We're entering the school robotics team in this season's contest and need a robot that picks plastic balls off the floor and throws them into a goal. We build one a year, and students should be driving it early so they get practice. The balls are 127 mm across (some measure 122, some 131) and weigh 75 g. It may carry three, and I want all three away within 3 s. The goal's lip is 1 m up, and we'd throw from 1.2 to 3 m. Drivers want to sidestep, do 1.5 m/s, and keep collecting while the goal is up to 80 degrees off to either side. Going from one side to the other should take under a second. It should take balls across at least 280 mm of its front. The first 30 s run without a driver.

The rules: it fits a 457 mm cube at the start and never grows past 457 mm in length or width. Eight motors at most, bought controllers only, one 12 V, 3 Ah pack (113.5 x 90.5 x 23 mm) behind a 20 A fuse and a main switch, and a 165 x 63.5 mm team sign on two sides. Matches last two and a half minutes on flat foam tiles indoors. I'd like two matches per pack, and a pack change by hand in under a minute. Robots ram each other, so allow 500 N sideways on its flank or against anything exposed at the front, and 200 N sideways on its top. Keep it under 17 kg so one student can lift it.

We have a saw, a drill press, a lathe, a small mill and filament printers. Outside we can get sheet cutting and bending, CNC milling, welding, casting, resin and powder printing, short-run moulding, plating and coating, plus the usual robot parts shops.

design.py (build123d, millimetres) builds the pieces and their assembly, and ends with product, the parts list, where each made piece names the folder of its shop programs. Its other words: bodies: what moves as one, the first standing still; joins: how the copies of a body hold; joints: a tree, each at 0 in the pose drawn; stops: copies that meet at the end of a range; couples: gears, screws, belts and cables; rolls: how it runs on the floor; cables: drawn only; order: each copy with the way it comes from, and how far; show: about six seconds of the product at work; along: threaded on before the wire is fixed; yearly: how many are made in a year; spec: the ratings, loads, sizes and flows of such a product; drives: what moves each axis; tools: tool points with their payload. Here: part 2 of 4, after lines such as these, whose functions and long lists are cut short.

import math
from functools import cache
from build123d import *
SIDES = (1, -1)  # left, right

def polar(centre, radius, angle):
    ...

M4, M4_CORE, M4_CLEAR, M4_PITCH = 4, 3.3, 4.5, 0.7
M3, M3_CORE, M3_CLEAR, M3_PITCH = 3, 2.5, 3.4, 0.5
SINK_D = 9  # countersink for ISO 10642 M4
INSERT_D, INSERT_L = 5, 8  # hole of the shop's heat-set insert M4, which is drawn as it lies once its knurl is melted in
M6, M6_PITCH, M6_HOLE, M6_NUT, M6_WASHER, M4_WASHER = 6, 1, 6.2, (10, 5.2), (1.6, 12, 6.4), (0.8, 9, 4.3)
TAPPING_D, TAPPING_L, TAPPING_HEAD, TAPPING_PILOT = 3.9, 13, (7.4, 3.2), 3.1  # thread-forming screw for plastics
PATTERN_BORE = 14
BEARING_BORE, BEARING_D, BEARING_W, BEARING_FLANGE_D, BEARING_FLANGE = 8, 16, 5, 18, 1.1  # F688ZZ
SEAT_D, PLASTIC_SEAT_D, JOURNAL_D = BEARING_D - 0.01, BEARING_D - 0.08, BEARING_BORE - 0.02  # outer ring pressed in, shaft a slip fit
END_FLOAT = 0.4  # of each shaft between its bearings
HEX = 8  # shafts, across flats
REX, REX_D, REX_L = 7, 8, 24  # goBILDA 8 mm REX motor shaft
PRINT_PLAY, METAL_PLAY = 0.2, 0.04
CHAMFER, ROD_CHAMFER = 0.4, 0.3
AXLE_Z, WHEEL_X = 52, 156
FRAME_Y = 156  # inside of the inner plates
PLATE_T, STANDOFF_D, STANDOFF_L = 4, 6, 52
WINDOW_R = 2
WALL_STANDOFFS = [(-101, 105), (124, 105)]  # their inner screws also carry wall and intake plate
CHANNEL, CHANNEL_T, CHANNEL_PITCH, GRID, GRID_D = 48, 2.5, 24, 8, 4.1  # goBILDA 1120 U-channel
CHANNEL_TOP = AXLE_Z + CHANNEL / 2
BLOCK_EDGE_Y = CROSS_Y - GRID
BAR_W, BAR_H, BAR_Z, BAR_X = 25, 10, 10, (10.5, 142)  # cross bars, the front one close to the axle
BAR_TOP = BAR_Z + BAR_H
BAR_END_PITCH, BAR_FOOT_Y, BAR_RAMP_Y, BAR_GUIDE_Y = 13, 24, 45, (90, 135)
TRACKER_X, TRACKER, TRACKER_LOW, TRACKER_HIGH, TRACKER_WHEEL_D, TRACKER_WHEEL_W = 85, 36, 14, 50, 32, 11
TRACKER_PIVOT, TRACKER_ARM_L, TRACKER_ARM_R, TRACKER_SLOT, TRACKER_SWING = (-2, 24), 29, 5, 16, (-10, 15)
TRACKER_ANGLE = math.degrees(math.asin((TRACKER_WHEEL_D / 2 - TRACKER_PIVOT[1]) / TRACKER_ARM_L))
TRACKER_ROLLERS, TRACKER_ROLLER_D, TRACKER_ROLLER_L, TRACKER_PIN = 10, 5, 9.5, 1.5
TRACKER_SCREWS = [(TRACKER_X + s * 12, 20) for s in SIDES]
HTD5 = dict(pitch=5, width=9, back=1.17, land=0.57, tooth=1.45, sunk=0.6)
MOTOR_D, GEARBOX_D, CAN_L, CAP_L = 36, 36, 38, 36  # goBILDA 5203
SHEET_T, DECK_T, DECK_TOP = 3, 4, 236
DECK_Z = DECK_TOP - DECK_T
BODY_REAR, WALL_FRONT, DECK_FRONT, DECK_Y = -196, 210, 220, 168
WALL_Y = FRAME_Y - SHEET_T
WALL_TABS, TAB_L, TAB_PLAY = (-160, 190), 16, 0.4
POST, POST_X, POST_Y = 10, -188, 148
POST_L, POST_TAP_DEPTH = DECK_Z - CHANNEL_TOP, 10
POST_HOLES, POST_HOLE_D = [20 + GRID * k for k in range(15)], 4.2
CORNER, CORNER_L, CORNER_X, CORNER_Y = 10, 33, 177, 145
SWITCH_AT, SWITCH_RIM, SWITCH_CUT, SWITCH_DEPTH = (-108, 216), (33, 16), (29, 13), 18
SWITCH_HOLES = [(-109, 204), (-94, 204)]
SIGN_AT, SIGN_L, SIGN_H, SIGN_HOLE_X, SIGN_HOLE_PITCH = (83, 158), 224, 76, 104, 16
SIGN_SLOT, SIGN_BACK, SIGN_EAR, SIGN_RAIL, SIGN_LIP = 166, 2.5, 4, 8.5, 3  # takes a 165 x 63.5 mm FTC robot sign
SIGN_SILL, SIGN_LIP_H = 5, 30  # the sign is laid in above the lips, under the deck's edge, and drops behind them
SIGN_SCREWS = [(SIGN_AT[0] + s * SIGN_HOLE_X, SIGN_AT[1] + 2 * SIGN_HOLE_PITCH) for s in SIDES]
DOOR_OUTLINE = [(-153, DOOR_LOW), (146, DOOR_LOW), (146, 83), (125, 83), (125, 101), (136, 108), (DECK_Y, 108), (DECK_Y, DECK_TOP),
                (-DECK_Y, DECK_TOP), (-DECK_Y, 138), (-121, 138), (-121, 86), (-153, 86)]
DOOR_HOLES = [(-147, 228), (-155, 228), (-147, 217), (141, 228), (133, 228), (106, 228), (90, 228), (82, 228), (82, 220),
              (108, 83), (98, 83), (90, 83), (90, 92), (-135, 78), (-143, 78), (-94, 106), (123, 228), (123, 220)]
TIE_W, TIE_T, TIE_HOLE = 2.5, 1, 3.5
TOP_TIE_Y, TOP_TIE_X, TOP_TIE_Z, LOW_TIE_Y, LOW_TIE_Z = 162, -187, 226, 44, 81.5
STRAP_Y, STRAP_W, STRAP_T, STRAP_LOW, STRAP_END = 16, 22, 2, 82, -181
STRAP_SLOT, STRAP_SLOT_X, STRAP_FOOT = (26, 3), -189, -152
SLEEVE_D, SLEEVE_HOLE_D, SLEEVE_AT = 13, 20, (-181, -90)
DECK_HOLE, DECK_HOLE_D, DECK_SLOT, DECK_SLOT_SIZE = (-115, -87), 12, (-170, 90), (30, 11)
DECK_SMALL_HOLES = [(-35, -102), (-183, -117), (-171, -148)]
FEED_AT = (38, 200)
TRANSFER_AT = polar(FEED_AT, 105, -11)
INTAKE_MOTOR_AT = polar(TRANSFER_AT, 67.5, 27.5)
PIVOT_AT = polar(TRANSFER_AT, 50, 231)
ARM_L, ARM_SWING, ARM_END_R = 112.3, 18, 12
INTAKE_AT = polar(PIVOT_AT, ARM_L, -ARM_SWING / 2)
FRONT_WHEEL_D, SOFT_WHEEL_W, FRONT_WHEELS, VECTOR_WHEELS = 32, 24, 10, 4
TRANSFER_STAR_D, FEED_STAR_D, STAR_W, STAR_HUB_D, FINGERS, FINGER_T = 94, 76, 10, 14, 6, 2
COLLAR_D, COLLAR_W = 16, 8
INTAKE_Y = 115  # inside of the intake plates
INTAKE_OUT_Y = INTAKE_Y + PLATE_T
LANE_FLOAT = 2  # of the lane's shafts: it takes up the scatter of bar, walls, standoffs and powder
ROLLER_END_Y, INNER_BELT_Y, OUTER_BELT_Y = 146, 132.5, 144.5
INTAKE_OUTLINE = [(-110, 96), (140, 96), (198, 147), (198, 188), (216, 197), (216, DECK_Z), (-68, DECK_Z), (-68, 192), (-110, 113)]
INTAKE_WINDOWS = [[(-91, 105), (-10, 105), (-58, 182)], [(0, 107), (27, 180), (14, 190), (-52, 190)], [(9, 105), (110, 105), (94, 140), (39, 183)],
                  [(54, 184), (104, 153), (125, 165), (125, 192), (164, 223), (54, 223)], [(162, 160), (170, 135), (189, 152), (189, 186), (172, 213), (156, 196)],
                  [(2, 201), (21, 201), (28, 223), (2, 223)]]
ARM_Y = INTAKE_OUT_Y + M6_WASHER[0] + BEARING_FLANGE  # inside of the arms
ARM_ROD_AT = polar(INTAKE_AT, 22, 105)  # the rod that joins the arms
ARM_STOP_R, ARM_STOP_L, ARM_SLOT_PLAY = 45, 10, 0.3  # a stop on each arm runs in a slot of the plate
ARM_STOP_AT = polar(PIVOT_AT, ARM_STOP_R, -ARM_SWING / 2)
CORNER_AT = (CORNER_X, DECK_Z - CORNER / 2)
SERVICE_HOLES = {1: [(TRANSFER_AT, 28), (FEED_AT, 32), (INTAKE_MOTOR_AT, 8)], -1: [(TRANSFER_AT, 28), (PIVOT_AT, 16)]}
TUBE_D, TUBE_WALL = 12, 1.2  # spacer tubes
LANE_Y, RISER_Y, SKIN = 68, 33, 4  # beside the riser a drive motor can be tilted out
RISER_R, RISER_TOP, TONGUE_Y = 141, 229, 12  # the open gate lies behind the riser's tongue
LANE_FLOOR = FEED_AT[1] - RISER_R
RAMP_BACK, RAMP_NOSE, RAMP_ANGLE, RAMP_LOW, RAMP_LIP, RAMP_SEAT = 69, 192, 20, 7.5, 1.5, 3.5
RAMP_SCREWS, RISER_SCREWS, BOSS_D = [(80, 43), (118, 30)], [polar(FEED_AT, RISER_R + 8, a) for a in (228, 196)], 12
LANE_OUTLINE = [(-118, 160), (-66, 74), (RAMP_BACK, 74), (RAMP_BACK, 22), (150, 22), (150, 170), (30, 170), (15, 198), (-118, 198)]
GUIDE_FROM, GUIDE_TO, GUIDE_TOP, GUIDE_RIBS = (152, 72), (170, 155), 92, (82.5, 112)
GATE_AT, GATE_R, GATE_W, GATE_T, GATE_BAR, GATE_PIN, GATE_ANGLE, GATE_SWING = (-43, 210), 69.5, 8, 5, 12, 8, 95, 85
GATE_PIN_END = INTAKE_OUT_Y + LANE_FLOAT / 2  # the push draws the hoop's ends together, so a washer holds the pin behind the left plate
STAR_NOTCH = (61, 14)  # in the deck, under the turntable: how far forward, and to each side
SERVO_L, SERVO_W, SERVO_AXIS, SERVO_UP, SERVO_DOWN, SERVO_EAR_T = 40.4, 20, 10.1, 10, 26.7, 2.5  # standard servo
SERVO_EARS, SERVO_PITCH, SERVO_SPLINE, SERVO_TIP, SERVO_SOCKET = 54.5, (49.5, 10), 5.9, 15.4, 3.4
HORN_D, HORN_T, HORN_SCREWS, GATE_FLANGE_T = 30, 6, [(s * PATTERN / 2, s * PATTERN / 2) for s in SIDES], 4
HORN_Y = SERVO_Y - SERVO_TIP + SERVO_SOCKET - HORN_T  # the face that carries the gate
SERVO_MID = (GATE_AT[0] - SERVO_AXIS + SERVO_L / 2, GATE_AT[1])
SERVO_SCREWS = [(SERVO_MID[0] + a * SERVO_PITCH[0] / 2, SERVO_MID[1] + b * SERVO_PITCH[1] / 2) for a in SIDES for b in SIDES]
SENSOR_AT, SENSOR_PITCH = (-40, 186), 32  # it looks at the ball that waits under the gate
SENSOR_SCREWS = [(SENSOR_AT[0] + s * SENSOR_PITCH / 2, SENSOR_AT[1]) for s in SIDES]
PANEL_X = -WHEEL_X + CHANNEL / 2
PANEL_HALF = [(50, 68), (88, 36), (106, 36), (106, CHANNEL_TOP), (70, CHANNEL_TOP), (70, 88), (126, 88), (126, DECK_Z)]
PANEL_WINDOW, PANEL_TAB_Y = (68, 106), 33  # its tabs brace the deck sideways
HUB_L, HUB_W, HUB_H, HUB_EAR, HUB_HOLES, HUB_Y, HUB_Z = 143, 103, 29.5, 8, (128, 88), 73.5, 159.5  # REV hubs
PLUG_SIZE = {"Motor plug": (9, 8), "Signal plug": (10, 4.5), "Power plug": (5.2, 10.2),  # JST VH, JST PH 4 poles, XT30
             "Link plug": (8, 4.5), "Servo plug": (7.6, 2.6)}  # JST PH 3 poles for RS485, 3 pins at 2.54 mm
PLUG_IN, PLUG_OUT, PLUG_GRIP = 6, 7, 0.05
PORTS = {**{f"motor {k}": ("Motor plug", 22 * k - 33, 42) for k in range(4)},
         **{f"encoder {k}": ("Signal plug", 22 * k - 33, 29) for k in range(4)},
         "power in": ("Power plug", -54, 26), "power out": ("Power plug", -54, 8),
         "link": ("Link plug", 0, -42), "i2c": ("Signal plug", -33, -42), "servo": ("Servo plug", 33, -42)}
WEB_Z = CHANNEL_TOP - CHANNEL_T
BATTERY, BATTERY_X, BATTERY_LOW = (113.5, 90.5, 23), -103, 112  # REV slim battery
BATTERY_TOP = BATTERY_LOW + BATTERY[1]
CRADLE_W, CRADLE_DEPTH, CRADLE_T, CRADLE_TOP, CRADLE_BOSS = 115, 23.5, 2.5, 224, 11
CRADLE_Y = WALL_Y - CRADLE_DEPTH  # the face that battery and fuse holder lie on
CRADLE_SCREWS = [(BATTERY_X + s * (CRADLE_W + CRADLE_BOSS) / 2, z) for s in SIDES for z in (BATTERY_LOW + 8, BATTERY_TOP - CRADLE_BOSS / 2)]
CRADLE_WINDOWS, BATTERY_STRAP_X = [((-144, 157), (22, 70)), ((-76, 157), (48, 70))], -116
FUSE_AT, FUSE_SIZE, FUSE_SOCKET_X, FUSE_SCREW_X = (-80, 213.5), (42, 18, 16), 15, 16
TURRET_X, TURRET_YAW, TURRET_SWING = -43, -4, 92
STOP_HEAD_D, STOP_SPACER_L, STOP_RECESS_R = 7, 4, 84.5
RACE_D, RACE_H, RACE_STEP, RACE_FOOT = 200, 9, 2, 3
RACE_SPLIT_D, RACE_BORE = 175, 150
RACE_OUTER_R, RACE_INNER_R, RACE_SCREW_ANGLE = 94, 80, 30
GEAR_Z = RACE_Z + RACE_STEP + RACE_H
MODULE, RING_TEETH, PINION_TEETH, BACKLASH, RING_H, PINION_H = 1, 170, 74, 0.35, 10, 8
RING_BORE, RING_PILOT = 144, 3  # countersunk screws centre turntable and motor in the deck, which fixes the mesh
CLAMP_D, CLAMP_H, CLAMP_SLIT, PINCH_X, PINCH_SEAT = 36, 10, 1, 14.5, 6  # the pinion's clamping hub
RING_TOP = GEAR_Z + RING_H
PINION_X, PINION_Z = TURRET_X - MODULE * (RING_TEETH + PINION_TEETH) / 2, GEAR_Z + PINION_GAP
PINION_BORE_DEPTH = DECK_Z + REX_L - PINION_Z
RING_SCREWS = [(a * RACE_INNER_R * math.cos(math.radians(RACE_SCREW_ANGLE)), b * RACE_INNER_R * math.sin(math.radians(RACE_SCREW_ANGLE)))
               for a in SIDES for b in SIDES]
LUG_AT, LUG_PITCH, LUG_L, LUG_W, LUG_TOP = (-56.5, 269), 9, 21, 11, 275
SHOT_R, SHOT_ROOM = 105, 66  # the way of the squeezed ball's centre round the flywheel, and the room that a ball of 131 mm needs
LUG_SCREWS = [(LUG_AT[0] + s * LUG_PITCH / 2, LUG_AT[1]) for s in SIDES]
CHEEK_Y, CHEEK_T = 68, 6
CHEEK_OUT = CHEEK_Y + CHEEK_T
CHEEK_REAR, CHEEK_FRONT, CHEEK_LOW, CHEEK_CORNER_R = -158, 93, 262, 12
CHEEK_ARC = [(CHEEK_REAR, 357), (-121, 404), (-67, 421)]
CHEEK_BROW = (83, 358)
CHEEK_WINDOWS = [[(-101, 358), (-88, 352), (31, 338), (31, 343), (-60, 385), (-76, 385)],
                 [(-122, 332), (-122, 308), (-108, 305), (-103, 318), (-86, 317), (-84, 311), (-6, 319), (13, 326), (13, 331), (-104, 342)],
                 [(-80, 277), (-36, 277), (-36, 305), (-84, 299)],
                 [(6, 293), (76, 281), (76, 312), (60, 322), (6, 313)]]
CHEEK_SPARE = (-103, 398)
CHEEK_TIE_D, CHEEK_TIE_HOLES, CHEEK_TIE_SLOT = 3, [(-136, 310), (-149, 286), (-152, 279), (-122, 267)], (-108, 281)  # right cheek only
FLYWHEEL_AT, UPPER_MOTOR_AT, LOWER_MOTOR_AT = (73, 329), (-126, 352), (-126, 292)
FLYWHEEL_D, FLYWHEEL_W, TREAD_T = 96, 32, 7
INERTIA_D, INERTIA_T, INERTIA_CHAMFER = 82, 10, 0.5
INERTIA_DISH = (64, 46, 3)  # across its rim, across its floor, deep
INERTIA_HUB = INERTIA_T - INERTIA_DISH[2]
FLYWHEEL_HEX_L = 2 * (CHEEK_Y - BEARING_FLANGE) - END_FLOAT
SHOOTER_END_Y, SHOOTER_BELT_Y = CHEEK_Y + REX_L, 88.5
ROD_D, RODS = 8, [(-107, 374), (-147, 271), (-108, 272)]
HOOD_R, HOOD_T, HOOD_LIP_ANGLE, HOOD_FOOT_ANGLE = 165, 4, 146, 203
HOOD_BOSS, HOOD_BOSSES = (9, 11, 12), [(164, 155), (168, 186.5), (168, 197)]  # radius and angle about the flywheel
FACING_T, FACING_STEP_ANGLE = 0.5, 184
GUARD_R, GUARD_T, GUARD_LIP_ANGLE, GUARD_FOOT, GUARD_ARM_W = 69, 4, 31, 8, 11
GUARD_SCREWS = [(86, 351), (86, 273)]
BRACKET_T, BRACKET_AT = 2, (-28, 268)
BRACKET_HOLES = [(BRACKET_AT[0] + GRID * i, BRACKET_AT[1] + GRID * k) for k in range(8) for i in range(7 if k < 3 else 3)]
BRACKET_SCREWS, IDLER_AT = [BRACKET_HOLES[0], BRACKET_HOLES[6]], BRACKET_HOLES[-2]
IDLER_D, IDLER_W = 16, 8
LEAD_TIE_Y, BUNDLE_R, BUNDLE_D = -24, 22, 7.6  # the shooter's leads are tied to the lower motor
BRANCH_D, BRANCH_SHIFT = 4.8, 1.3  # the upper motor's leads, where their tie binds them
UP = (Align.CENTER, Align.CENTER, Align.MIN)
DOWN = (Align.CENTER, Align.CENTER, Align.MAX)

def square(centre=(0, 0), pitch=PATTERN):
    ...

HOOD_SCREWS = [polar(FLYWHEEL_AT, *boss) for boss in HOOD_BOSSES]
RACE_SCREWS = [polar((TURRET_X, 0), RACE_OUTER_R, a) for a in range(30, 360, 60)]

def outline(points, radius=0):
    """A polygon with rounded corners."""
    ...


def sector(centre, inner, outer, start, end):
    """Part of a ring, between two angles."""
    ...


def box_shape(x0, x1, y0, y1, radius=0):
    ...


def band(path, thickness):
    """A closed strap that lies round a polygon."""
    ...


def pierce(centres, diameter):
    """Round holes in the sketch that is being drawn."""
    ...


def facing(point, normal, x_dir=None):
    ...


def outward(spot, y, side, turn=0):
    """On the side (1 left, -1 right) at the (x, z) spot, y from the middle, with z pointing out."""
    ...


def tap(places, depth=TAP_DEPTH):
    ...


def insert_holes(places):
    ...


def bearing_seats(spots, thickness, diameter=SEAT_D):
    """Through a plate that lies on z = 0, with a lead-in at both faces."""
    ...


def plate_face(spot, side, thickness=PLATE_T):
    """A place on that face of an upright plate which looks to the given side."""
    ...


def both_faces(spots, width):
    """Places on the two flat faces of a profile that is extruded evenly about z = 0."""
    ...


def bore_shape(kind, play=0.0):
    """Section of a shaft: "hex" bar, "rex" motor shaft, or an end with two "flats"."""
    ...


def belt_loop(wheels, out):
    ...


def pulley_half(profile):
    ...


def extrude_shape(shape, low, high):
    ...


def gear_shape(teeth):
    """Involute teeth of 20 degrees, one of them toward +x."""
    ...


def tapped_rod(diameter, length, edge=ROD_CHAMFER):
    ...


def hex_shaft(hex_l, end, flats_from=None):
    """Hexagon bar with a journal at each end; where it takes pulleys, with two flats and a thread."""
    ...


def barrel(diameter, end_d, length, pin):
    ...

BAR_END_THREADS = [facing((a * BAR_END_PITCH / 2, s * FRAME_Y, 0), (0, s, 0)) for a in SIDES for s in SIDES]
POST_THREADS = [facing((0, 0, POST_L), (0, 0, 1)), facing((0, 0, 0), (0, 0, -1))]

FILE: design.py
CORNER_THREADS = [facing((0, 0, 0), (0, 0, -1)), facing((0, CORNER / 2, CORNER_Y - INTAKE_OUT_Y), (0, 1, 0))]


@cache
def make_cross_bar():
    with BuildPart() as bar:
        Box(BAR_W, 2 * FRAME_Y, BAR_H)
        tap(BAR_END_THREADS)
        with Locations(*[(0, s * BAR_FOOT_Y) for s in SIDES]):
            Hole(M4_CLEAR / 2)
        with Locations(*[(0, s * y) for y in (BAR_RAMP_Y, *BAR_GUIDE_Y) for s in SIDES]):
            Hole(M4 / 2)
    return bar.part


@cache
def make_post():
    with BuildPart() as post:
        Box(POST, POST, POST_L, align=UP)
        tap(POST_THREADS, POST_TAP_DEPTH)
        with Locations(*[facing((0, 0, z), (1, 0, 0)) for z in POST_HOLES]):
            Hole(POST_HOLE_D / 2)
    return post.part


@cache
def make_corner_block():
    with BuildPart() as block:
        Box(CORNER, CORNER, CORNER_L, align=UP)
        tap(CORNER_THREADS[:1])
        with Locations(CORNER_THREADS[1]):
            Hole(M4 / 2)
    return block.part


TRACKER_THREADS = [facing((x - TRACKER_X, TRACKER / 2, z), (0, 1, 0)) for x, z in TRACKER_SCREWS]
TRACKER_THREAD_L, TRACKER_ROLLER_R = 9.5, (TRACKER_WHEEL_D - TRACKER_ROLLER_D) / 2
TRACKER_ROLLER_PLACES = [Rot(0, 0, 360 * k / TRACKER_ROLLERS) * Pos(TRACKER_ROLLER_R, 0, (-1) ** k * TRACKER_WHEEL_W / 4) * Rot(90, 0, 0)
                         for k in range(TRACKER_ROLLERS)]


def tracker_arm_place(turn, swing=0):
    return Rot(0, 0, turn) * outward(TRACKER_PIVOT, 0, 1, TRACKER_ANGLE + swing)


@cache
def make_tracker_pod(turn):
    """Its screws enter at +y; turn is the direction of the arm, which the walls of its slot stop."""
    with BuildPart() as pod:
        with Locations((0, 0, TRACKER_LOW)):
            Box(TRACKER, TRACKER, TRACKER_HIGH - TRACKER_LOW, align=UP)
        fillet(pod.edges().filter_by(Axis.Z), 2)
        with Locations(*[tracker_arm_place(turn, swing) for swing in (0, *TRACKER_SWING)]):
            Box(TRACKER, 2 * TRACKER_ARM_R, TRACKER_SLOT, align=(Align.MIN, Align.CENTER, Align.CENTER), mode=Mode.SUBTRACT)
            with Locations((TRACKER_ARM_L, 0)):
                Cylinder(TRACKER_WHEEL_D / 2 + 1, TRACKER_WHEEL_W + 1, mode=Mode.SUBTRACT)
        with Locations(tracker_arm_place(turn)):
            Cylinder(TRACKER_ARM_R + 0.3, TRACKER_SLOT, mode=Mode.SUBTRACT)
            Cylinder(2.03, TRACKER_SLOT + 8.4, mode=Mode.SUBTRACT)
        with Locations(*TRACKER_THREADS):
            Hole(M4 / 2, TRACKER_THREAD_L)
    return pod.part


@cache
def make_tracker_arm():
    with BuildPart() as arm:
        with BuildSketch():
            SlotCenterPoint((TRACKER_ARM_L / 2, 0), (TRACKER_ARM_L, 0), 2 * TRACKER_ARM_R)
        extrude(amount=TRACKER_SLOT / 2 - 0.2, both=True)
        with Locations((TRACKER_ARM_L, 0)):  # its fork
            Cylinder(TRACKER_WHEEL_D / 2 + 1, TRACKER_WHEEL_W + 0.4, mode=Mode.SUBTRACT)
            Cylinder(2.03, TRACKER_SLOT, mode=Mode.SUBTRACT)
        Cylinder(2, TRACKER_SLOT + 8)
    return arm.part


@cache
def make_tracker_wheel():
    with BuildPart() as wheel:
        Cylinder(TRACKER_WHEEL_D / 2 - 1, TRACKER_WHEEL_W)
        with Locations(*TRACKER_ROLLER_PLACES):
            Box(TRACKER_ROLLER_D + 0.6, TRACKER_WHEEL_W / 2, TRACKER_ROLLER_L + 0.4, mode=Mode.SUBTRACT)
            Cylinder(TRACKER_PIN / 2, TRACKER_ROLLER_L + 1)
        Cylinder(2, TRACKER_SLOT - 1)
    return wheel.part


@cache
def make_tracker_roller():
    end_r = math.sqrt(TRACKER_WHEEL_D ** 2 - TRACKER_ROLLER_L ** 2) / 2 - TRACKER_ROLLER_R
    return barrel(TRACKER_ROLLER_D, 2 * end_r, TRACKER_ROLLER_L, TRACKER_PIN)


# ================================================================ body
@cache
def make_side_wall(side):
    with BuildPart() as wall:
        with BuildSketch():
            add(outline([(BODY_REAR, CHANNEL_TOP), (WALL_FRONT, CHANNEL_TOP), (WALL_FRONT, DECK_Z), (BODY_REAR, DECK_Z)], 2))
            with Locations(*[(x, DECK_Z) for x in WALL_TABS]):
                Rectangle(TAB_L, 2 * DECK_T)
            pierce(WALL_STANDOFFS + SIGN_SCREWS, M4_CLEAR)
            for spot, diameter in SERVICE_HOLES[side]:
                pierce([spot], diameter)
            if side < 0:
                with Locations(SWITCH_AT):
                    Rectangle(*SWITCH_CUT, mode=Mode.SUBTRACT)
                pierce(SWITCH_HOLES, TIE_HOLE)
            else:  # for the battery
                add(box_shape(BATTERY_X - CRADLE_W / 2, BATTERY_X + CRADLE_W / 2, BATTERY_LOW - CRADLE_T, CRADLE_TOP, 2), mode=Mode.SUBTRACT)
                pierce(CRADLE_SCREWS, M4_CLEAR)
        extrude(amount=SHEET_T)
    return wall.part


DECK_SCREWS = [(x, s * y) for x, y in ((POST_X, POST_Y), (CORNER_X, CORNER_Y)) for s in SIDES]
DECK_SUNK = [plate_face(spot, 1, DECK_T) for spot in RACE_SCREWS] + [plate_face(spot, -1, DECK_T) for spot in square((PINION_X, 0))]


@cache
def make_deck():
    with BuildPart() as deck:
        with BuildSketch():
            add(outline([(BODY_REAR, -DECK_Y), (DECK_FRONT, -DECK_Y), (DECK_FRONT, DECK_Y), (BODY_REAR, DECK_Y)], 2))
            pierce([(TURRET_X, 0)], RACE_BORE)
            reach = TURRET_SWING + math.degrees(math.asin(STOP_HEAD_D / 2 / RACE_INNER_R))
            add(sector((TURRET_X, 0), RACE_BORE / 4, STOP_RECESS_R, 180 - reach, 180 + reach), mode=Mode.SUBTRACT)
            add(box_shape(TURRET_X, STAR_NOTCH[0], -STAR_NOTCH[1], STAR_NOTCH[1], 2), mode=Mode.SUBTRACT)
            pierce([(PINION_X, 0)], REX_D + 2)
            with Locations(*[(PANEL_X + PLATE_T / 2, s * PANEL_TAB_Y) for s in SIDES]):
                Rectangle(PLATE_T + TAB_PLAY, TAB_L + TAB_PLAY, mode=Mode.SUBTRACT)
            pierce(DECK_SCREWS, M4_CLEAR)
            pierce([(TOP_TIE_X, s * TOP_TIE_Y) for s in SIDES] + DECK_SMALL_HOLES, TIE_HOLE)
            pierce([SLEEVE_AT], SLEEVE_HOLE_D)
            pierce([DECK_HOLE], DECK_HOLE_D)
            with Locations(DECK_SLOT):
                SlotOverall(*DECK_SLOT_SIZE, rotation=90, mode=Mode.SUBTRACT)
            with Locations((STRAP_SLOT_X, STRAP_Y)):
                SlotOverall(*STRAP_SLOT, rotation=90, mode=Mode.SUBTRACT)
            with Locations(*[(x, s * (WALL_Y + SHEET_T / 2)) for x in WALL_TABS for s in SIDES]):
                Rectangle(TAB_L + TAB_PLAY, SHEET_T + TAB_PLAY, mode=Mode.SUBTRACT)
        extrude(amount=DECK_T)
        with Locations(*DECK_SUNK):
            CounterSinkHole(M4_CLEAR / 2, SINK_D / 2, counter_sink_angle=90)
    return deck.part


@cache
def make_rear_door():
    """Drawn in (y, z)."""
    with BuildPart() as door:
        with BuildSketch():
            add(outline(DOOR_OUTLINE, 2))
            pierce(DOOR_HOLES, 3)
            pierce([(s * TOP_TIE_Y, TOP_TIE_Z) for s in SIDES], TIE_HOLE)
            with Locations((STRAP_Y, STRAP_LOW)):
                SlotOverall(*STRAP_SLOT, mode=Mode.SUBTRACT)
        extrude(amount=SHEET_T)
    return door.part


DOOR_OUT = BODY_REAR - SHEET_T


@cache
def make_corner_tie():
    with BuildPart() as tie:
        with BuildSketch():
            add(band([(DOOR_OUT, TOP_TIE_Z + 1.1), (TOP_TIE_X - 1.1, TOP_TIE_Z + 1.1), (TOP_TIE_X - 1.1, DECK_TOP), (DOOR_OUT, DECK_TOP)], TIE_T))
        extrude(amount=TIE_W / 2, both=True)
        with Locations((DOOR_OUT - 2.3, TOP_TIE_Z + 1)):
            Box(3.6, 5, 4.7)
    return tie.part


@cache
def make_low_tie():
    """Holds the main lead on the cross channel."""
    flange, hole_z = -WHEEL_X - CHANNEL / 2, AXLE_Z + 2 * GRID
    with BuildPart() as tie:
        with BuildSketch():
            add(band([(flange, hole_z + 1.1), (flange + CHANNEL_T, hole_z + 1.1), (flange + GRID - 1.1, WEB_Z),
                      (flange + GRID - 1.1, LOW_TIE_Z), (flange, LOW_TIE_Z)], TIE_T))
        extrude(amount=TIE_W / 2, both=True)
        with Locations((flange - 2.3, hole_z + 1)):
            Box(3.6, 5, 4.7)
            with Locations(Rot(8, 0, -35)):
                Box(TIE_T, 38, TIE_W, align=(Align.CENTER, Align.MAX, Align.CENTER))
    return tie.part


@cache
def make_door_strap():
    """A loop through the slots of door and deck. Its inner end holds the door shut from the cross channel."""
    low, slot = STRAP_LOW + STRAP_SLOT[1] / 2, STRAP_SLOT_X - STRAP_SLOT[1] / 2
    flange = -WHEEL_X - CHANNEL / 2
    with BuildPart() as strap:
        with BuildSketch():
            add(band([(DOOR_OUT, low), (BODY_REAR, low), (BODY_REAR, DECK_Z), (slot, DECK_Z), (slot, DECK_TOP), (DOOR_OUT, DECK_TOP)], STRAP_T))
            with Locations((STRAP_END, DECK_TOP)):  # its free end
                Rectangle(STRAP_END - slot, STRAP_T, align=(Align.MAX, Align.MIN))
            underside = [(BODY_REAR + 1, low - 1), (flange, CHANNEL_TOP), (STRAP_FOOT, CHANNEL_TOP)]
            add(outline(underside + [(x, z + STRAP_T) for x, z in underside[::-1]]))
        extrude(amount=STRAP_W / 2, both=True)
    return strap.part


@cache
def make_lead_tie():
    bound = [((0, 0), MOTOR_D / 2 + 0.5), ((-BUNDLE_R, 0), BUNDLE_D / 2)]
    with BuildPart() as tie:
        with BuildSketch():
            add(belt_loop(bound, TIE_T) - belt_loop(bound, 0))
        extrude(amount=TIE_W / 2, both=True, dir=(0, 0, 1))
        with Locations((0, -MOTOR_D / 2 - 2.8)):
            Box(5, 3.6, 4.7)
    return tie.part


@cache
def make_post_tie():
    half = POST / 2
    with BuildPart() as tie:
        with BuildSketch():
            add(band([(-half, -half), (half, -half), (half, half), (3.5, half + BUNDLE_D), (-3.5, half + BUNDLE_D), (-half, half)], TIE_T))
        extrude(amount=TIE_W / 2, both=True)
        with Locations((half + 2.3, 0)):
            Box(3.6, 5, 4.7)
    return tie.part


@cache
def make_bundle_tie():
    with BuildPart() as tie:
        Cylinder(BRANCH_D / 2 + TIE_T, TIE_W)
        Hole(BRANCH_D / 2)
        with Locations((BRANCH_D / 2 + 2.3, 0)):
            Box(3.6, 5, 4.7)
    return tie.part


@cache
def make_sign_holder():
    frame = SIGN_SLOT + 22
    with BuildPart() as holder:
        with BuildSketch():
            RectangleRounded(SIGN_L, SIGN_H, 4)
        extrude(amount=SIGN_EAR)
        Box(frame, SIGN_H, SIGN_RAIL, align=UP)
        with BuildSketch(Plane.XZ.offset(SIGN_H / 2 - SIGN_SILL)):  # the sign stands behind two lips
            lip = [(SIGN_SLOT / 2, SIGN_BACK), (SIGN_SLOT / 2, SIGN_BACK + 2), (SIGN_SLOT / 2 - SIGN_LIP, SIGN_BACK + 2 + SIGN_LIP), (SIGN_SLOT / 2 - SIGN_LIP, SIGN_RAIL)]
            add(outline(lip + [(-x, z) for x, z in lip[::-1]]))
        extrude(amount=SIGN_H, dir=(0, 1, 0), mode=Mode.SUBTRACT)
        with Locations((0, SIGN_SILL + SIGN_LIP_H - SIGN_H / 2, SIGN_BACK)):
            Box(SIGN_SLOT, SIGN_H, SIGN_RAIL, align=(Align.CENTER, Align.MIN, Align.MIN), mode=Mode.SUBTRACT)
        with GridLocations(2 * SIGN_HOLE_X, SIGN_HOLE_PITCH, 2, 5):
            Hole(M4_CLEAR / 2)
    return holder.part


@cache
def make_switch_housing():
    with BuildPart() as housing:
        with BuildSketch():
            RectangleRounded(*SWITCH_RIM, 1)
        extrude(amount=2.2)
        Box(SWITCH_CUT[0] - 0.2, SWITCH_CUT[1] - 0.2, SWITCH_DEPTH, align=DOWN)
        with Locations((0, 0, -4)):
            Box(24.4, 10.4, 8, align=UP, mode=Mode.SUBTRACT)
        with Locations(facing((0, 0, 0), (0, 1, 0))):
            Cylinder(1.03, 12, mode=Mode.SUBTRACT)
        with BuildSketch(Plane.XZ):  # catches behind the wall
            for s in SIDES:
                add(outline([(s * (SWITCH_CUT[0] / 2 + x), -SHEET_T - z) for x, z in ((-1, 0.05), (0.5, 0.05), (-0.1, 6), (-1, 6))]))
        extrude(amount=3, both=True)
        with Locations(*[(s * 6, 0, -SWITCH_DEPTH) for s in SIDES]):  # 6.3 mm push-on tabs
            Box(0.8, 6.3, 8, align=DOWN)
    return housing.part


@cache
def make_switch_rocker():
    with BuildPart() as rocker:
        with BuildSketch(Plane.XZ):
            add(outline([(-11.5, -1), (11.5, -1), (11.5, 2.4), (0, 3.2), (-11, 5.4)]))
        extrude(amount=5, both=True)
        with Locations(facing((0, 0, 0), (0, 1, 0))):
            Cylinder(1, 11.8)
    return rocker.part


# ================================================================ intake and ball lane
PLATE_AXES, ARM_AXES = [TRANSFER_AT, FEED_AT], [INTAKE_AT, PIVOT_AT]


@cache
def make_intake_plate(side):
    with BuildPart() as plate:
        with BuildSketch():
            add(outline(INTAKE_OUTLINE, 5))
            for window in INTAKE_WINDOWS:
                add(outline(window, 3), mode=Mode.SUBTRACT)
            pierce(WALL_STANDOFFS + [CORNER_AT], M4_CLEAR)
            pierce([PIVOT_AT], M6_HOLE)
            if side > 0:
                pierce([INTAKE_MOTOR_AT], PATTERN_BORE)
                pierce([GATE_AT], GATE_PIN + 0.8)
            else:
                with Locations(SERVO_MID):
                    Rectangle(SERVO_L + 0.5, SERVO_W + 0.5, mode=Mode.SUBTRACT)
                pierce(SERVO_SCREWS, M3_CLEAR)
            reach = ARM_SWING / 2 - math.degrees(ARM_SLOT_PLAY / ARM_STOP_R)  # the slot's ends stop the arm
            travel = Edge.make_three_point_arc(*[polar(PIVOT_AT, ARM_STOP_R, a) for a in (-reach, 0, reach)])
            SlotArc(travel, ROD_D + 2 * ARM_SLOT_PLAY, mode=Mode.SUBTRACT)
        extrude(amount=PLATE_T)
        bearing_seats(PLATE_AXES, PLATE_T)
        if side > 0:
            with Locations(*[plate_face(spot, side) for spot in square(INTAKE_MOTOR_AT)]):
                CounterSinkHole(M4_CLEAR / 2, SINK_D / 2, counter_sink_angle=90)
    return plate.part


@cache
def make_intake_arm():
    with BuildPart() as arm:
        with BuildSketch():
            add(belt_loop([(PIVOT_AT, ARM_END_R), (INTAKE_AT, ARM_END_R)], 0))
            add(belt_loop([(polar(INTAKE_AT, -30, -ARM_SWING / 2), ROD_D - 1), (INTAKE_AT, ROD_D - 1), (ARM_ROD_AT, ROD_D - 1)], 0))
            pierce([ARM_ROD_AT, ARM_STOP_AT], M4_CLEAR)
        extrude(amount=PLATE_T, dir=(0, 0, 1))
        bearing_seats(ARM_AXES, PLATE_T)
    return arm.part


@cache
def make_arm_rod():
    return tapped_rod(ROD_D, 2 * ARM_Y)


ROLLER_FLATS_Y, FLYWHEEL_FLATS_Y = INNER_BELT_Y - pulley_half(HTD5) - 0.5, CHEEK_OUT + 4
ROLLER_HEX_L, FEED_HEX_L = 2 * (ARM_Y - BEARING_FLANGE) - END_FLOAT, 2 * (INTAKE_Y - BEARING_FLANGE) - LANE_FLOAT

@cache
def make_roller_shaft():
    """Of quenched and tempered bar: a robot's corner that rams its middle with 500 N leaves it straight (580 of 900 MPa)."""
    return hex_shaft(ROLLER_HEX_L, ROLLER_END_Y, ROLLER_FLATS_Y)


@cache
def make_feed_shaft():
    """The transfer shaft is the same."""
    return hex_shaft(FEED_HEX_L, ROLLER_END_Y, ROLLER_FLATS_Y)


TUBE_L = {"Flywheel tube": (FLYWHEEL_HEX_L - END_FLOAT) / 2 - FLYWHEEL_W - INERTIA_HUB}


@cache
def make_spacer_tube(length):
    with BuildPart() as tube:
        Cylinder(TUBE_D / 2, length, align=UP)
        Hole(TUBE_D / 2 - TUBE_WALL)
    return tube.part


@cache
def make_soft_wheel(diameter):
    with BuildPart() as wheel:
        with BuildSketch():
            Circle(diameter / 2)
            with PolarLocations(0, 6):  # windows between its spokes
                add(sector((0, 0), 8, diameter / 2 - 3, 6, 54), mode=Mode.SUBTRACT)
        extrude(amount=SOFT_WHEEL_W / 2 - 1, both=True)
        Cylinder(TUBE_D / 2, SOFT_WHEEL_W)
        add(extrude_shape(bore_shape("hex"), -SOFT_WHEEL_W, SOFT_WHEEL_W), mode=Mode.SUBTRACT)
    return wheel.part


@cache
def make_star(diameter):
    """Turned over, the second star of a shaft has its fingers between those of the first."""
    with BuildPart() as star:
        with BuildSketch():
            Circle(STAR_HUB_D / 2)
            with PolarLocations(diameter / 4, FINGERS, start_angle=90 / FINGERS):
                SlotOverall(diameter / 2, FINGER_T)
            add(bore_shape("hex"), mode=Mode.SUBTRACT)
        extrude(amount=STAR_W)
    return star.part


COLLAR_THREAD = facing((0, COLLAR_D / 2, COLLAR_W / 2), (0, 1, 0))


@cache
def make_collar():
    with BuildPart() as collar:
        Cylinder(COLLAR_D / 2, COLLAR_W, align=UP)
        chamfer(collar.edges().filter_by(GeomType.CIRCLE), CHAMFER)
        add(extrude_shape(bore_shape("hex", METAL_PLAY), 0, COLLAR_W), mode=Mode.SUBTRACT)
        with Locations(COLLAR_THREAD):
            Hole(M4 / 2, COLLAR_D / 2)
    return collar.part


@cache
def make_vector_wheel(hand):
    radius = FRONT_WHEEL_D / 2
    with BuildPart() as wheel:
        Cylinder(radius - 5, SOFT_WHEEL_W - 4)
        Cylinder(TUBE_D / 2, SOFT_WHEEL_W)
        with Locations(*[Rot(0, 0, 60 * k) * Pos(radius - 4.5, 0, 0) * Rot(45 * hand, 0, 0) for k in range(6)]):
            Cylinder(3.2, 15)  # its slanted rollers
        add(extrude_shape(bore_shape("hex"), -SOFT_WHEEL_W, SOFT_WHEEL_W), mode=Mode.SUBTRACT)
    return wheel.part


@cache
def make_lane_wall(side):
    with BuildPart() as wall:
        with BuildSketch():
            add(outline(LANE_OUTLINE, 3))
            pierce(RAMP_SCREWS + RISER_SCREWS, M4_CLEAR)
            pierce(WALL_STANDOFFS[1:], 14)  # for a driver; the rear one passes behind the wall
            if side < 0:
                pierce([SENSOR_AT], 12)
                pierce(SENSOR_SCREWS, M3_CLEAR)
        extrude(amount=SHEET_T)
    return wall.part


def on_slope(x):
    return x, RAMP_LOW + RAMP_LIP + (RAMP_NOSE - x) * math.tan(math.radians(RAMP_ANGLE))


@cache
def make_ramp():
    back, front = BAR_X[1] - BAR_W / 2, BAR_X[1] + BAR_W / 2 + PRINT_PLAY
    top = on_slope(RAMP_BACK + 2)
    with BuildPart() as ramp:
        with BuildSketch():
            add(outline([top, (RAMP_BACK, top[1]), (RAMP_BACK, top[1] - 14), (back - 8, BAR_TOP), (front, BAR_TOP), (front, RAMP_LOW),
                         (RAMP_NOSE, RAMP_LOW), on_slope(RAMP_NOSE)]))
        extrude(amount=LANE_Y, both=True)
        insert_holes(both_faces(RAMP_SCREWS, 2 * LANE_Y))
        with Locations(*[facing((BAR_X[1], BAR_TOP + RAMP_SEAT, s * BAR_RAMP_Y), (0, 1, 0)) for s in SIDES]):
            Cylinder(4.5, BAR_H, align=UP, mode=Mode.SUBTRACT)
            Hole(M4_CLEAR / 2)
    return ramp.part


@cache
def make_riser():
    wall_x, end = FEED_AT[0] - RISER_R, on_slope(RAMP_BACK - 0.5)
    crest_x = RAMP_NOSE - (LANE_FLOOR - RAMP_LOW - RAMP_LIP) / math.tan(math.radians(RAMP_ANGLE))
    floor = [(FEED_AT[0], LANE_FLOOR), (crest_x, LANE_FLOOR), end]
    with BuildPart() as riser:
        with BuildSketch():
            add(sector(FEED_AT, RISER_R, RISER_R + SKIN, 180, 270))
            add(outline(floor + [(x, z - SKIN) for x, z in floor[::-1]]))
            add(outline([(BAR_X[0] - 8, BAR_TOP), (BAR_X[0] + 8, BAR_TOP), (BAR_X[0] + 8, 46),
                         *[polar(FEED_AT, RISER_R + SKIN - 0.5, a) for a in (268, 250)], (BAR_X[0] - 8, 46)]))
            with Locations(*RISER_SCREWS):
                Circle(BOSS_D / 2)
        extrude(amount=RISER_Y, both=True)
        with BuildSketch():
            add(box_shape(wall_x - SKIN, wall_x, FEED_AT[1], RISER_TOP))
        extrude(amount=TONGUE_Y, both=True)
        insert_holes(both_faces(RISER_SCREWS, 2 * RISER_Y) + [facing((BAR_X[0], BAR_TOP, s * BAR_FOOT_Y), (0, -1, 0)) for s in SIDES])
    return riser.part


@cache
def make_guide(side):
    (x0, y0), (x1, y1) = GUIDE_FROM, GUIDE_TO
    back = BAR_X[1] - BAR_W / 2
    plan = lambda points: outline([(x, side * y) for x, y in points])
    with BuildPart() as guide:
        with BuildSketch():
            add(plan([(back, y0 + 8), (x0 - SKIN, y0), (x0, y0), (x1, y1 - SKIN), (x1, y1), (back, y1)]))
            pierce([(BAR_X[1], side * y) for y in BAR_GUIDE_Y], M4_CLEAR)
        extrude(amount=SKIN)
        with BuildSketch():
            add(plan([(x0 - SKIN, y0), (x0, y0), (x1, y1 - SKIN), (x1 - SKIN, y1 - SKIN)]))
        extrude(amount=GUIDE_TOP - BAR_TOP)
        for y in GUIDE_RIBS:
            wall = x0 - SKIN / 2 + (x1 - x0) * (y - y0) / (y1 - SKIN - y0)
            with BuildSketch(Plane.XZ.offset(-side * y)):
                add(outline([(back, 0), (wall, 0), (wall, GUIDE_TOP - BAR_TOP - 10), (back, SKIN)]))
            extrude(amount=SKIN / 2, both=True)
    return guide.part


@cache
def make_gate():
    """Turns about z; the hoop's crown points to +x, the servo is at -z."""
    shoulder = INTAKE_Y - 1.5
    with BuildPart() as gate:
        with BuildSketch(Plane.XZ):
            add(sector((0, 0), GATE_R, GATE_R + GATE_T, -90, 90))
        extrude(amount=GATE_W / 2, both=True)
        for way, end in ((1, shoulder), (-1, HORN_Y)):
            with Locations(facing((0, 0, way * GATE_R), (0, 0, way))):
                Cylinder(GATE_BAR / 2, end - GATE_R, align=UP)
        with Locations((0, 0, -HORN_Y)):
            Cylinder(HORN_D / 2, GATE_FLANGE_T, align=UP)
            Cylinder(3.2, 2.2, align=UP, mode=Mode.SUBTRACT)  # room for the head of the servo's screw
        with Locations(*[(*spot, GATE_FLANGE_T - HORN_Y) for spot in HORN_SCREWS]):
            Hole(M4_CLEAR / 2, GATE_FLANGE_T)
        with Locations((0, 0, shoulder)):
            Cylinder(GATE_PIN / 2, GATE_PIN_END - shoulder, align=UP)
        chamfer(gate.edges().sort_by(Axis.Z)[-1], 0.6)
        with Locations((0, 0, GATE_PIN_END)):
            Hole(TAPPING_PILOT / 2, TAPPING_L + 1)
    return gate.part


@cache
def make_servo_case():
    mid = SERVO_AXIS - SERVO_L / 2
    with BuildPart() as case:
        with Locations((mid, 0, -SERVO_DOWN)):
            Box(SERVO_L, SERVO_W, SERVO_UP + SERVO_DOWN, align=UP)
        fillet(case.edges().filter_by(Axis.Z), 1)
        with BuildSketch():
            with Locations((mid, 0)):
                RectangleRounded(SERVO_EARS, SERVO_W, 1.5)
                with GridLocations(*SERVO_PITCH, 2, 2):
                    Circle(M3_CLEAR / 2, mode=Mode.SUBTRACT)
        extrude(amount=SERVO_EAR_T)
        with Locations((0, 0, SERVO_UP)):
            Cylinder(6.5, 1.6, align=UP)
        with Locations((0, 0, SERVO_UP - 4)):
            Cylinder(SERVO_SPLINE / 2 + 0.03, 6, align=UP, mode=Mode.SUBTRACT)
    return case.part


def spline_shape():
    """The servo's 25 teeth."""
    with BuildSketch() as shape:
        Circle(SERVO_SPLINE / 2)
        with PolarLocations(SERVO_SPLINE / 2, 25):
            Rectangle(0.6, 0.3, mode=Mode.SUBTRACT)
    return shape.sketch


@cache
def make_servo_output():
    with BuildPart() as output:
        with Locations((0, 0, SERVO_TIP - SERVO_SOCKET)):
            Cylinder(SERVO_SPLINE / 2, SERVO_TIP - SERVO_SOCKET - SERVO_UP + 3.9, align=DOWN)
        add(extrude_shape(spline_shape(), SERVO_TIP - SERVO_SOCKET, SERVO_TIP))
        with Locations((0, 0, SERVO_TIP)):
            Hole(M3 / 2, 7)
    return output.part


@cache
def make_servo_horn():
    with BuildPart() as horn:
        Cylinder(HORN_D / 2, HORN_T, align=DOWN)
        add(extrude_shape(spline_shape(), -HORN_T, SERVO_SOCKET - HORN_T), mode=Mode.SUBTRACT)
        Hole(M3_CLEAR / 2)
        with Locations(*square()):
            Hole(M4 / 2)
    return horn.part


@cache
def make_colour_sensor():
    with BuildPart() as sensor:
        with BuildSketch():
            SlotCenterToCenter(SENSOR_PITCH, 10)
            pierce([(s * SENSOR_PITCH / 2, 0) for s in SIDES], M3_CLEAR)
        extrude(amount=3)
        Box(20, 16, 12, align=UP)
        Hole(3, 2)  # its window
    return sensor.part


# ================================================================ electrics
HUB_SCREWS = [(s * HUB_Y + a * HUB_HOLES[1] / 2, HUB_Z + b * HUB_HOLES[0] / 2) for s in SIDES for a in SIDES for b in SIDES]
PANEL_SCREWS = [(s * BLOCK_EDGE_Y, AXLE_Z + k * GRID) for s in SIDES for k in SIDES]


@cache
def make_hub_panel():
    """Drawn in (y, z); the leads pass through its waist."""
    with BuildPart() as panel:
        with BuildSketch():
            add(outline(PANEL_HALF + [(-y, z) for y, z in PANEL_HALF[::-1]], 2))
            with Locations(*[(s * PANEL_TAB_Y, DECK_Z) for s in SIDES]):
                Rectangle(TAB_L, 2 * DECK_T)
            with Locations(*[(s * HUB_Y, HUB_Z) for s in SIDES]):  # air for the backs of the hubs
                RectangleRounded(*PANEL_WINDOW, 6, mode=Mode.SUBTRACT)
            pierce(HUB_SCREWS, M3)
            pierce(PANEL_SCREWS, M4_CLEAR)
        extrude(amount=PLATE_T)
    return panel.part


def plug_shape(kind, grip=0):
    """A plug's section, with the corner cut that keys it."""
    a, b = ((size + grip) / 2 for size in PLUG_SIZE[kind])
    return outline([(-a, -b), (a, -b), (a, b - 1.5), (a - 1.5, b), (-a, b)])


@cache
def make_hub():
    with BuildPart() as hub:
        with BuildSketch():
            RectangleRounded(HUB_L, HUB_W, 6)
        extrude(amount=HUB_H)
        chamfer(hub.edges().group_by(Axis.Z)[-1], 2)
        with GridLocations(*HUB_HOLES, 2, 2):
            Hole(M3_CLEAR / 2)
            with Locations((0, 0, HUB_EAR)):
                Box(16, 16, HUB_H, align=UP, mode=Mode.SUBTRACT)
        for kind, x, y in PORTS.values():
            with Locations((x, y, HUB_H)):
                add(extrude_shape(plug_shape(kind), -PLUG_IN, 0), mode=Mode.SUBTRACT)
        with Locations((8, -6, HUB_H)):  # label field
            Box(80, 44, 1, mode=Mode.SUBTRACT)
    return hub.part


@cache
def make_plug(kind):
    with BuildPart() as plug:
        with BuildSketch(Plane.XY.offset(-PLUG_IN)):
            add(plug_shape(kind, PLUG_GRIP))
        extrude(amount=PLUG_IN + PLUG_OUT)
    return plug.part


FUSE_THREADS = [facing((s * FUSE_SCREW_X, 0, 0), (0, 0, -1)) for s in SIDES]


@cache
def make_fuse_holder():
    with BuildPart() as holder:
        Box(*FUSE_SIZE, align=UP)
        with Locations(*FUSE_THREADS):
            Hole(M4 / 2, 9)
        with Locations((0, 0, FUSE_SIZE[2])):
            Box(19, 5, 2 * PLUG_IN, mode=Mode.SUBTRACT)
        with Locations(*[(s * FUSE_SOCKET_X, 0, FUSE_SIZE[2]) for s in SIDES]):
            add(extrude_shape(plug_shape("Power plug"), -PLUG_IN, 0), mode=Mode.SUBTRACT)
    return holder.part


@cache
def make_fuse():
    with BuildPart() as fuse:
        Box(19, 5 + PLUG_GRIP, 2 * PLUG_IN)  # ATO blade fuse
    return fuse.part


@cache
def make_battery():
    with BuildPart() as battery:
        Box(*BATTERY, align=UP)
        fillet(battery.edges().filter_by(Axis.X), 4)
    return battery.part


@cache
def make_battery_cradle():
    """Drawn in (x, z); its rim lies on z = 0, against the wall."""
    rear, front = BATTERY_X - CRADLE_W / 2, BATTERY_X + CRADLE_W / 2
    with BuildPart() as cradle:
        with BuildSketch(Plane.XY.offset(CRADLE_DEPTH)):
            add(box_shape(rear, front, BATTERY_LOW, CRADLE_TOP))
            for centre, size in CRADLE_WINDOWS:
                with Locations(centre):
                    RectangleRounded(*size, 5, mode=Mode.SUBTRACT)
            pierce([(FUSE_AT[0] + s * FUSE_SCREW_X, FUSE_AT[1]) for s in SIDES], M4_CLEAR)
        extrude(amount=CRADLE_T)
        with BuildSketch():  # floor, sides and bosses
            add(box_shape(rear - CRADLE_T, front + CRADLE_T, BATTERY_LOW - CRADLE_T, BATTERY_TOP))
            add(box_shape(rear, front, BATTERY_LOW, BATTERY_TOP), mode=Mode.SUBTRACT)
            with Locations(*CRADLE_SCREWS):
                Rectangle(CRADLE_BOSS, CRADLE_BOSS)
        extrude(amount=CRADLE_DEPTH + CRADLE_T)
        with BuildSketch():  # the strap's slots
            with Locations((BATTERY_STRAP_X, BATTERY_LOW - CRADLE_T / 2), (BATTERY_STRAP_X, BATTERY_TOP + CRADLE_T / 2)):
                Rectangle(STRAP_W + 2, CRADLE_T)
        extrude(amount=CRADLE_DEPTH + CRADLE_T, mode=Mode.SUBTRACT)
        insert_holes([plate_face(spot, 1) for spot in CRADLE_SCREWS])
    return cradle.part


@cache
def make_battery_strap():
    """Drawn in (y, z), round the battery and the cradle's back."""
    back, face = CRADLE_Y - CRADLE_T, CRADLE_Y + BATTERY[2]
    with BuildPart() as strap:
        with BuildSketch():
            add(band([(back, BATTERY_LOW), (face, BATTERY_LOW), (face, BATTERY_TOP), (back, BATTERY_TOP)], STRAP_T))
        extrude(amount=STRAP_W / 2, both=True)
    return strap.part


# ================================================================ turret
OUTER_RACE_THREADS = [facing((x - TURRET_X, y, RACE_H), (0, 0, 1)) for x, y in RACE_SCREWS]
TURRET_STOP_AT = (-RACE_INNER_R, 0)
INNER_RACE_THREADS = [facing((*spot, RACE_H), (0, 0, 1)) for spot in RING_SCREWS + [TURRET_STOP_AT]]


def race(outside, inside, threads):
    with BuildPart() as ring:
        Cylinder(outside / 2, RACE_H, align=UP)
        Hole(inside / 2)
        chamfer(ring.edges().filter_by(GeomType.CIRCLE), 0.6)
        with Locations(*threads):
            Hole(M4 / 2)
    return ring.part


@cache
def make_outer_race():
    return race(RACE_D, RACE_SPLIT_D + 0.1, OUTER_RACE_THREADS)


@cache
def make_inner_race():
    return race(RACE_SPLIT_D, RACE_BORE, INNER_RACE_THREADS)


@cache
def make_ring_gear():
    root = MODULE * (RING_TEETH / 2 - 1.25)
    with BuildPart() as lugs:  # the cheeks are screwed to them
        with Locations(*[(LUG_AT[0], s * (CHEEK_Y - LUG_W / 2), RING_H) for s in SIDES]):
            Box(LUG_L, LUG_W, LUG_TOP - RING_TOP, align=UP)
        with Locations((0, 0, RING_H)):  # undercut, clear of the teeth
            Cone(root - 0.5, root + 4 * RING_H, 2 * RING_H, align=UP, mode=Mode.INTERSECT)
        with Locations(outward((FLYWHEEL_AT[0], FLYWHEEL_AT[1] - GEAR_Z), 0, 1)):  # their inner corners clear the ball
            Torus(SHOT_R, SHOT_ROOM, mode=Mode.SUBTRACT)
    with BuildPart() as gear:
        extrude(gear_shape(RING_TEETH), amount=RING_H, dir=(0, 0, 1))
        Cylinder(RACE_BORE / 2 - PRINT_PLAY, RING_PILOT, align=DOWN)  # pilot in the bearing
        Hole(RING_BORE / 2)
        with Locations((0, 0, RING_H)):
            Cone(RING_BORE / 2, RACE_BORE / 2, 6, align=DOWN, mode=Mode.SUBTRACT)
        with Locations(*RING_SCREWS):
            Hole(M4_CLEAR / 2)
        add(lugs.part)
        with Locations(*[outward((x, z - GEAR_Z), CHEEK_Y, s) for x, z in LUG_SCREWS for s in SIDES]):
            Hole(INSERT_D / 2, LUG_W)
    return gear.part


@cache
def make_pinion():
    with BuildPart() as pinion:
        extrude(gear_shape(PINION_TEETH), amount=PINION_H, dir=(0, 0, 1))
        with Locations(facing((0, 0, 0), (0, 0, -1))):  # centred on the motor's shaft, whose end sets its height
            CounterSinkHole((REX_D + PRINT_PLAY) / 2, REX_D / 2 + 0.6, PINION_BORE_DEPTH, counter_sink_angle=90)
        with Locations(*[(*spot, PINION_H) for spot in square()]):  # the cheeks swing over its screws
            CounterSinkHole(M4_CLEAR / 2, SINK_D / 2, counter_sink_angle=90)
    return pinion.part


PINCH_THREAD = facing((PINCH_X, -CLAMP_SLIT / 2, -CLAMP_H / 2), (0, 1, 0))


@cache
def make_pinion_hub():
    with BuildPart() as hub:
        Cylinder(CLAMP_D / 2, CLAMP_H, align=DOWN)
        add(extrude_shape(bore_shape("rex"), -CLAMP_H, 0), mode=Mode.SUBTRACT)
        Box(CLAMP_D, CLAMP_SLIT, CLAMP_H, align=(Align.MIN, Align.CENTER, Align.MAX), mode=Mode.SUBTRACT)
        with Locations(*square()):
            Hole(M4 / 2)
        with Locations(PINCH_THREAD):
            Hole(M4 / 2, CLAMP_D / 2)
            Cylinder(M4_CLEAR / 2, CLAMP_D / 2, align=UP, mode=Mode.SUBTRACT)
            with Locations((0, 0, PINCH_SEAT + CLAMP_SLIT / 2)):
                Cylinder(3.75, CLAMP_D / 2, align=UP, mode=Mode.SUBTRACT)
    return hub.part


@cache
def make_cheek(side):
    with BuildPart() as cheek:
        with BuildSketch() as shape:
            with BuildLine():
                ThreePointArc(*CHEEK_ARC)
                Polyline(CHEEK_ARC[-1], CHEEK_BROW, (CHEEK_FRONT, CHEEK_BROW[1]), (CHEEK_FRONT, CHEEK_LOW + 4), (30, CHEEK_LOW),
                         (CHEEK_REAR, CHEEK_LOW), CHEEK_ARC[0])
            make_face()
            fillet(shape.vertices().sort_by_distance((CHEEK_REAR, CHEEK_LOW))[0], CHEEK_CORNER_R)
            for window in CHEEK_WINDOWS:
                add(outline(window, WINDOW_R), mode=Mode.SUBTRACT)
            pierce([UPPER_MOTOR_AT], PATTERN_BORE)
            pierce(square(UPPER_MOTOR_AT) + square(CHEEK_SPARE) + RODS + HOOD_SCREWS + GUARD_SCREWS + LUG_SCREWS, M4_CLEAR)
            if side > 0:
                pierce([LOWER_MOTOR_AT], PATTERN_BORE)
                pierce(square(LOWER_MOTOR_AT), M4_CLEAR)
            else:
                pierce([LOWER_MOTOR_AT], SLEEVE_HOLE_D)
                pierce(BRACKET_SCREWS, M4_CLEAR)
                pierce(CHEEK_TIE_HOLES, CHEEK_TIE_D)
                with Locations(CHEEK_TIE_SLOT):
                    SlotOverall(12, M4_CLEAR, mode=Mode.SUBTRACT)
        extrude(amount=CHEEK_T, dir=(0, 0, 1))
        bearing_seats([FLYWHEEL_AT], CHEEK_T, PLASTIC_SEAT_D)
    return cheek.part


@cache
def make_hood():
    with BuildPart() as hood:
        with BuildSketch() as shell:
            add(sector(FLYWHEEL_AT, HOOD_R, HOOD_R + HOOD_T, HOOD_LIP_ANGLE, HOOD_FOOT_ANGLE))
            fillet(shell.vertices(), 1)
        extrude(amount=CHEEK_Y, both=True, dir=(0, 0, 1))
        with BuildSketch(*[Plane.XY.offset(s * (CHEEK_Y - HOOD_BOSS[2] / 2)) for s in SIDES]):  # bosses for the inserts
            with Locations(*[Location(spot, angle) for spot, (_, angle) in zip(HOOD_SCREWS, HOOD_BOSSES)]):
                RectangleRounded(*HOOD_BOSS[:2], 2)
        extrude(amount=HOOD_BOSS[2] / 2, both=True)
        insert_holes(both_faces(HOOD_SCREWS, 2 * CHEEK_Y))
    return hood.part


@cache
def make_hood_facing():
    """On the left half of the hood's back, cut away beside the lower bosses."""
    with BuildPart() as tape:
        for end, width in ((FACING_STEP_ANGLE, CHEEK_Y), (HOOD_FOOT_ANGLE - 0.5, CHEEK_Y - HOOD_BOSS[2] - 1)):
            with BuildSketch(Plane.XY.offset(-width)):
                add(sector(FLYWHEEL_AT, HOOD_R + HOOD_T, HOOD_R + HOOD_T + FACING_T, HOOD_LIP_ANGLE + 0.5, end))
            extrude(amount=width, dir=(0, 0, 1))
    return tape.part


@cache
def make_guard():
    inner = GUARD_R - GUARD_T
    (arm_x, arm_z), (toe_x, toe_z) = GUARD_SCREWS
    with BuildSketch() as arms:
        with Locations((arm_x - 6, arm_z + 1.5), (toe_x - 6, toe_z - 1)):
            Rectangle(GUARD_R, GUARD_ARM_W, align=(Align.MIN, Align.CENTER))
        with Locations(FLYWHEEL_AT):
            Circle(inner + 1, mode=Mode.INTERSECT)
    with BuildPart() as guard:
        with BuildSketch():
            add(sector(FLYWHEEL_AT, inner, GUARD_R, -80, GUARD_LIP_ANGLE))
            with Locations((52, RING_TOP)):  # its foot on the ring gear
                Rectangle(CHEEK_FRONT - 52, GUARD_FOOT, align=(Align.MIN, Align.MIN))
        extrude(amount=CHEEK_OUT, both=True, dir=(0, 0, 1))
        for low in (-CHEEK_OUT, CHEEK_Y - GUARD_ARM_W):
            add(extrude_shape(arms.sketch, low, low + CHEEK_T + GUARD_ARM_W))
        with Locations(*[(CHEEK_FRONT + 0.3, FLYWHEEL_AT[1], s * (CHEEK_Y + CHEEK_T / 2)) for s in SIDES]):  # seats for the cheeks
            Box(GUARD_R, 2 * GUARD_R + 2, CHEEK_T, align=(Align.MAX, Align.CENTER, Align.CENTER), mode=Mode.SUBTRACT)
        with Locations(facing((0, RING_TOP, 0), (0, 1, 0))):
            Cylinder(RACE_BORE / 2, 2 * GUARD_FOOT, mode=Mode.SUBTRACT)
        with Locations(*[facing((x, RING_TOP, y), (0, 1, 0)) for x, y in RING_SCREWS[:2]]):
            Cylinder(M4_CLEAR / 2, 2 * GUARD_FOOT, mode=Mode.SUBTRACT)
        insert_holes(both_faces(GUARD_SCREWS, 2 * CHEEK_Y))
    return guard.part


@cache
def make_tie_rod(length=2 * CHEEK_Y):
    return tapped_rod(ROD_D, length)


@cache
def make_flywheel_shaft():
    return hex_shaft(FLYWHEEL_HEX_L, SHOOTER_END_Y, FLYWHEEL_FLATS_Y)


@cache
def make_flywheel_core():
    with BuildPart() as core:
        Cylinder(FLYWHEEL_D / 2 - TREAD_T, FLYWHEEL_W)
        with BuildSketch(*[Plane(place) for place in both_faces([(0, 0)], FLYWHEEL_W)]):
            Circle(FLYWHEEL_D / 2 - TREAD_T - 4)
            Circle(12, mode=Mode.SUBTRACT)
        extrude(amount=3 - FLYWHEEL_W / 2, mode=Mode.SUBTRACT)
        add(extrude_shape(bore_shape("hex", 0.05), -FLYWHEEL_W, FLYWHEEL_W), mode=Mode.SUBTRACT)
    return core.part


@cache
def make_flywheel_tread():
    with BuildPart() as tread:
        Cylinder(FLYWHEEL_D / 2, FLYWHEEL_W)
        fillet(tread.edges().filter_by(GeomType.CIRCLE), 1.5)
        Hole(FLYWHEEL_D / 2 - TREAD_T)
    return tread.part


INERTIA_BORE = HEX + 0.05


@cache
def make_inertia_disc():
    rim, floor, depth = INERTIA_DISH
    with BuildPart() as disc:
        Cylinder(INERTIA_D / 2, INERTIA_T, align=UP)
        chamfer(disc.edges().filter_by(GeomType.CIRCLE), INERTIA_CHAMFER)
        with Locations((0, 0, INERTIA_T)):
            Cone(floor / 2, rim / 2, depth, align=DOWN, mode=Mode.SUBTRACT)
        add(extrude_shape(bore_shape("hex", INERTIA_BORE - HEX), 0, INERTIA_T), mode=Mode.SUBTRACT)
    return disc.part


@cache
def make_idler_bracket():
    (left, low), (right, knee), (stem, top) = BRACKET_HOLES[0], BRACKET_HOLES[20], BRACKET_HOLES[-1]
    edge = 5
    with BuildPart() as bracket:
        with BuildSketch():
            add(outline([(left - edge, low - edge), (right + edge, low - edge), (right + edge, knee + edge), (stem + edge, knee + edge),
                         (stem + edge, top + edge), (left - edge, top + edge)], 2))
            pierce(BRACKET_HOLES, 4.2)
        extrude(amount=BRACKET_T)
    return bracket.part


IDLER_SLEEVE_L = SHOOTER_BELT_Y + IDLER_W / 2 + 0.5 - CHEEK_OUT - BRACKET_T


@cache
def make_idler_sleeve():
    with BuildPart() as sleeve:
        Cylinder(3.5, IDLER_SLEEVE_L, align=UP)
        Cylinder(4.5, IDLER_SLEEVE_L - IDLER_W - 0.6, align=UP)
        with Locations((0, 0, IDLER_SLEEVE_L)):
            Cylinder(4.5, 0.4, align=DOWN)
        Hole(GRID_D / 2)
    return sleeve.part


@cache
def make_idler_roller():
    with BuildPart() as roller:
        Cylinder(IDLER_D / 2, IDLER_W)
        chamfer(roller.edges().filter_by(GeomType.CIRCLE), 0.5)
        Hole(3.53)
    return roller.part


# ================================================================ where every copy stands
TURRET = Location((TURRET_X, 0, 0), (0, 0, TURRET_YAW))
CORNERS = {"front left": (1, 1), "rear left": (-1, 1), "front right": (1, -1), "rear right": (-1, -1)}
SHOOTER_MOTORS = {"Upper shooter belt": (UPPER_MOTOR_AT, -1), "Lower shooter belt": (LOWER_MOTOR_AT, 1)}
PROFILE = Location(Plane.XZ)  # a piece drawn in (x, z), centred on the middle of the robot
FLIP = Rot(180, 0, 0)


def upright(y, thickness, side):
    """A plate drawn in (x, z), its inner face y from the middle."""
    return Pos(0, side * (y + thickness / 2) + thickness / 2, 0) * PROFILE
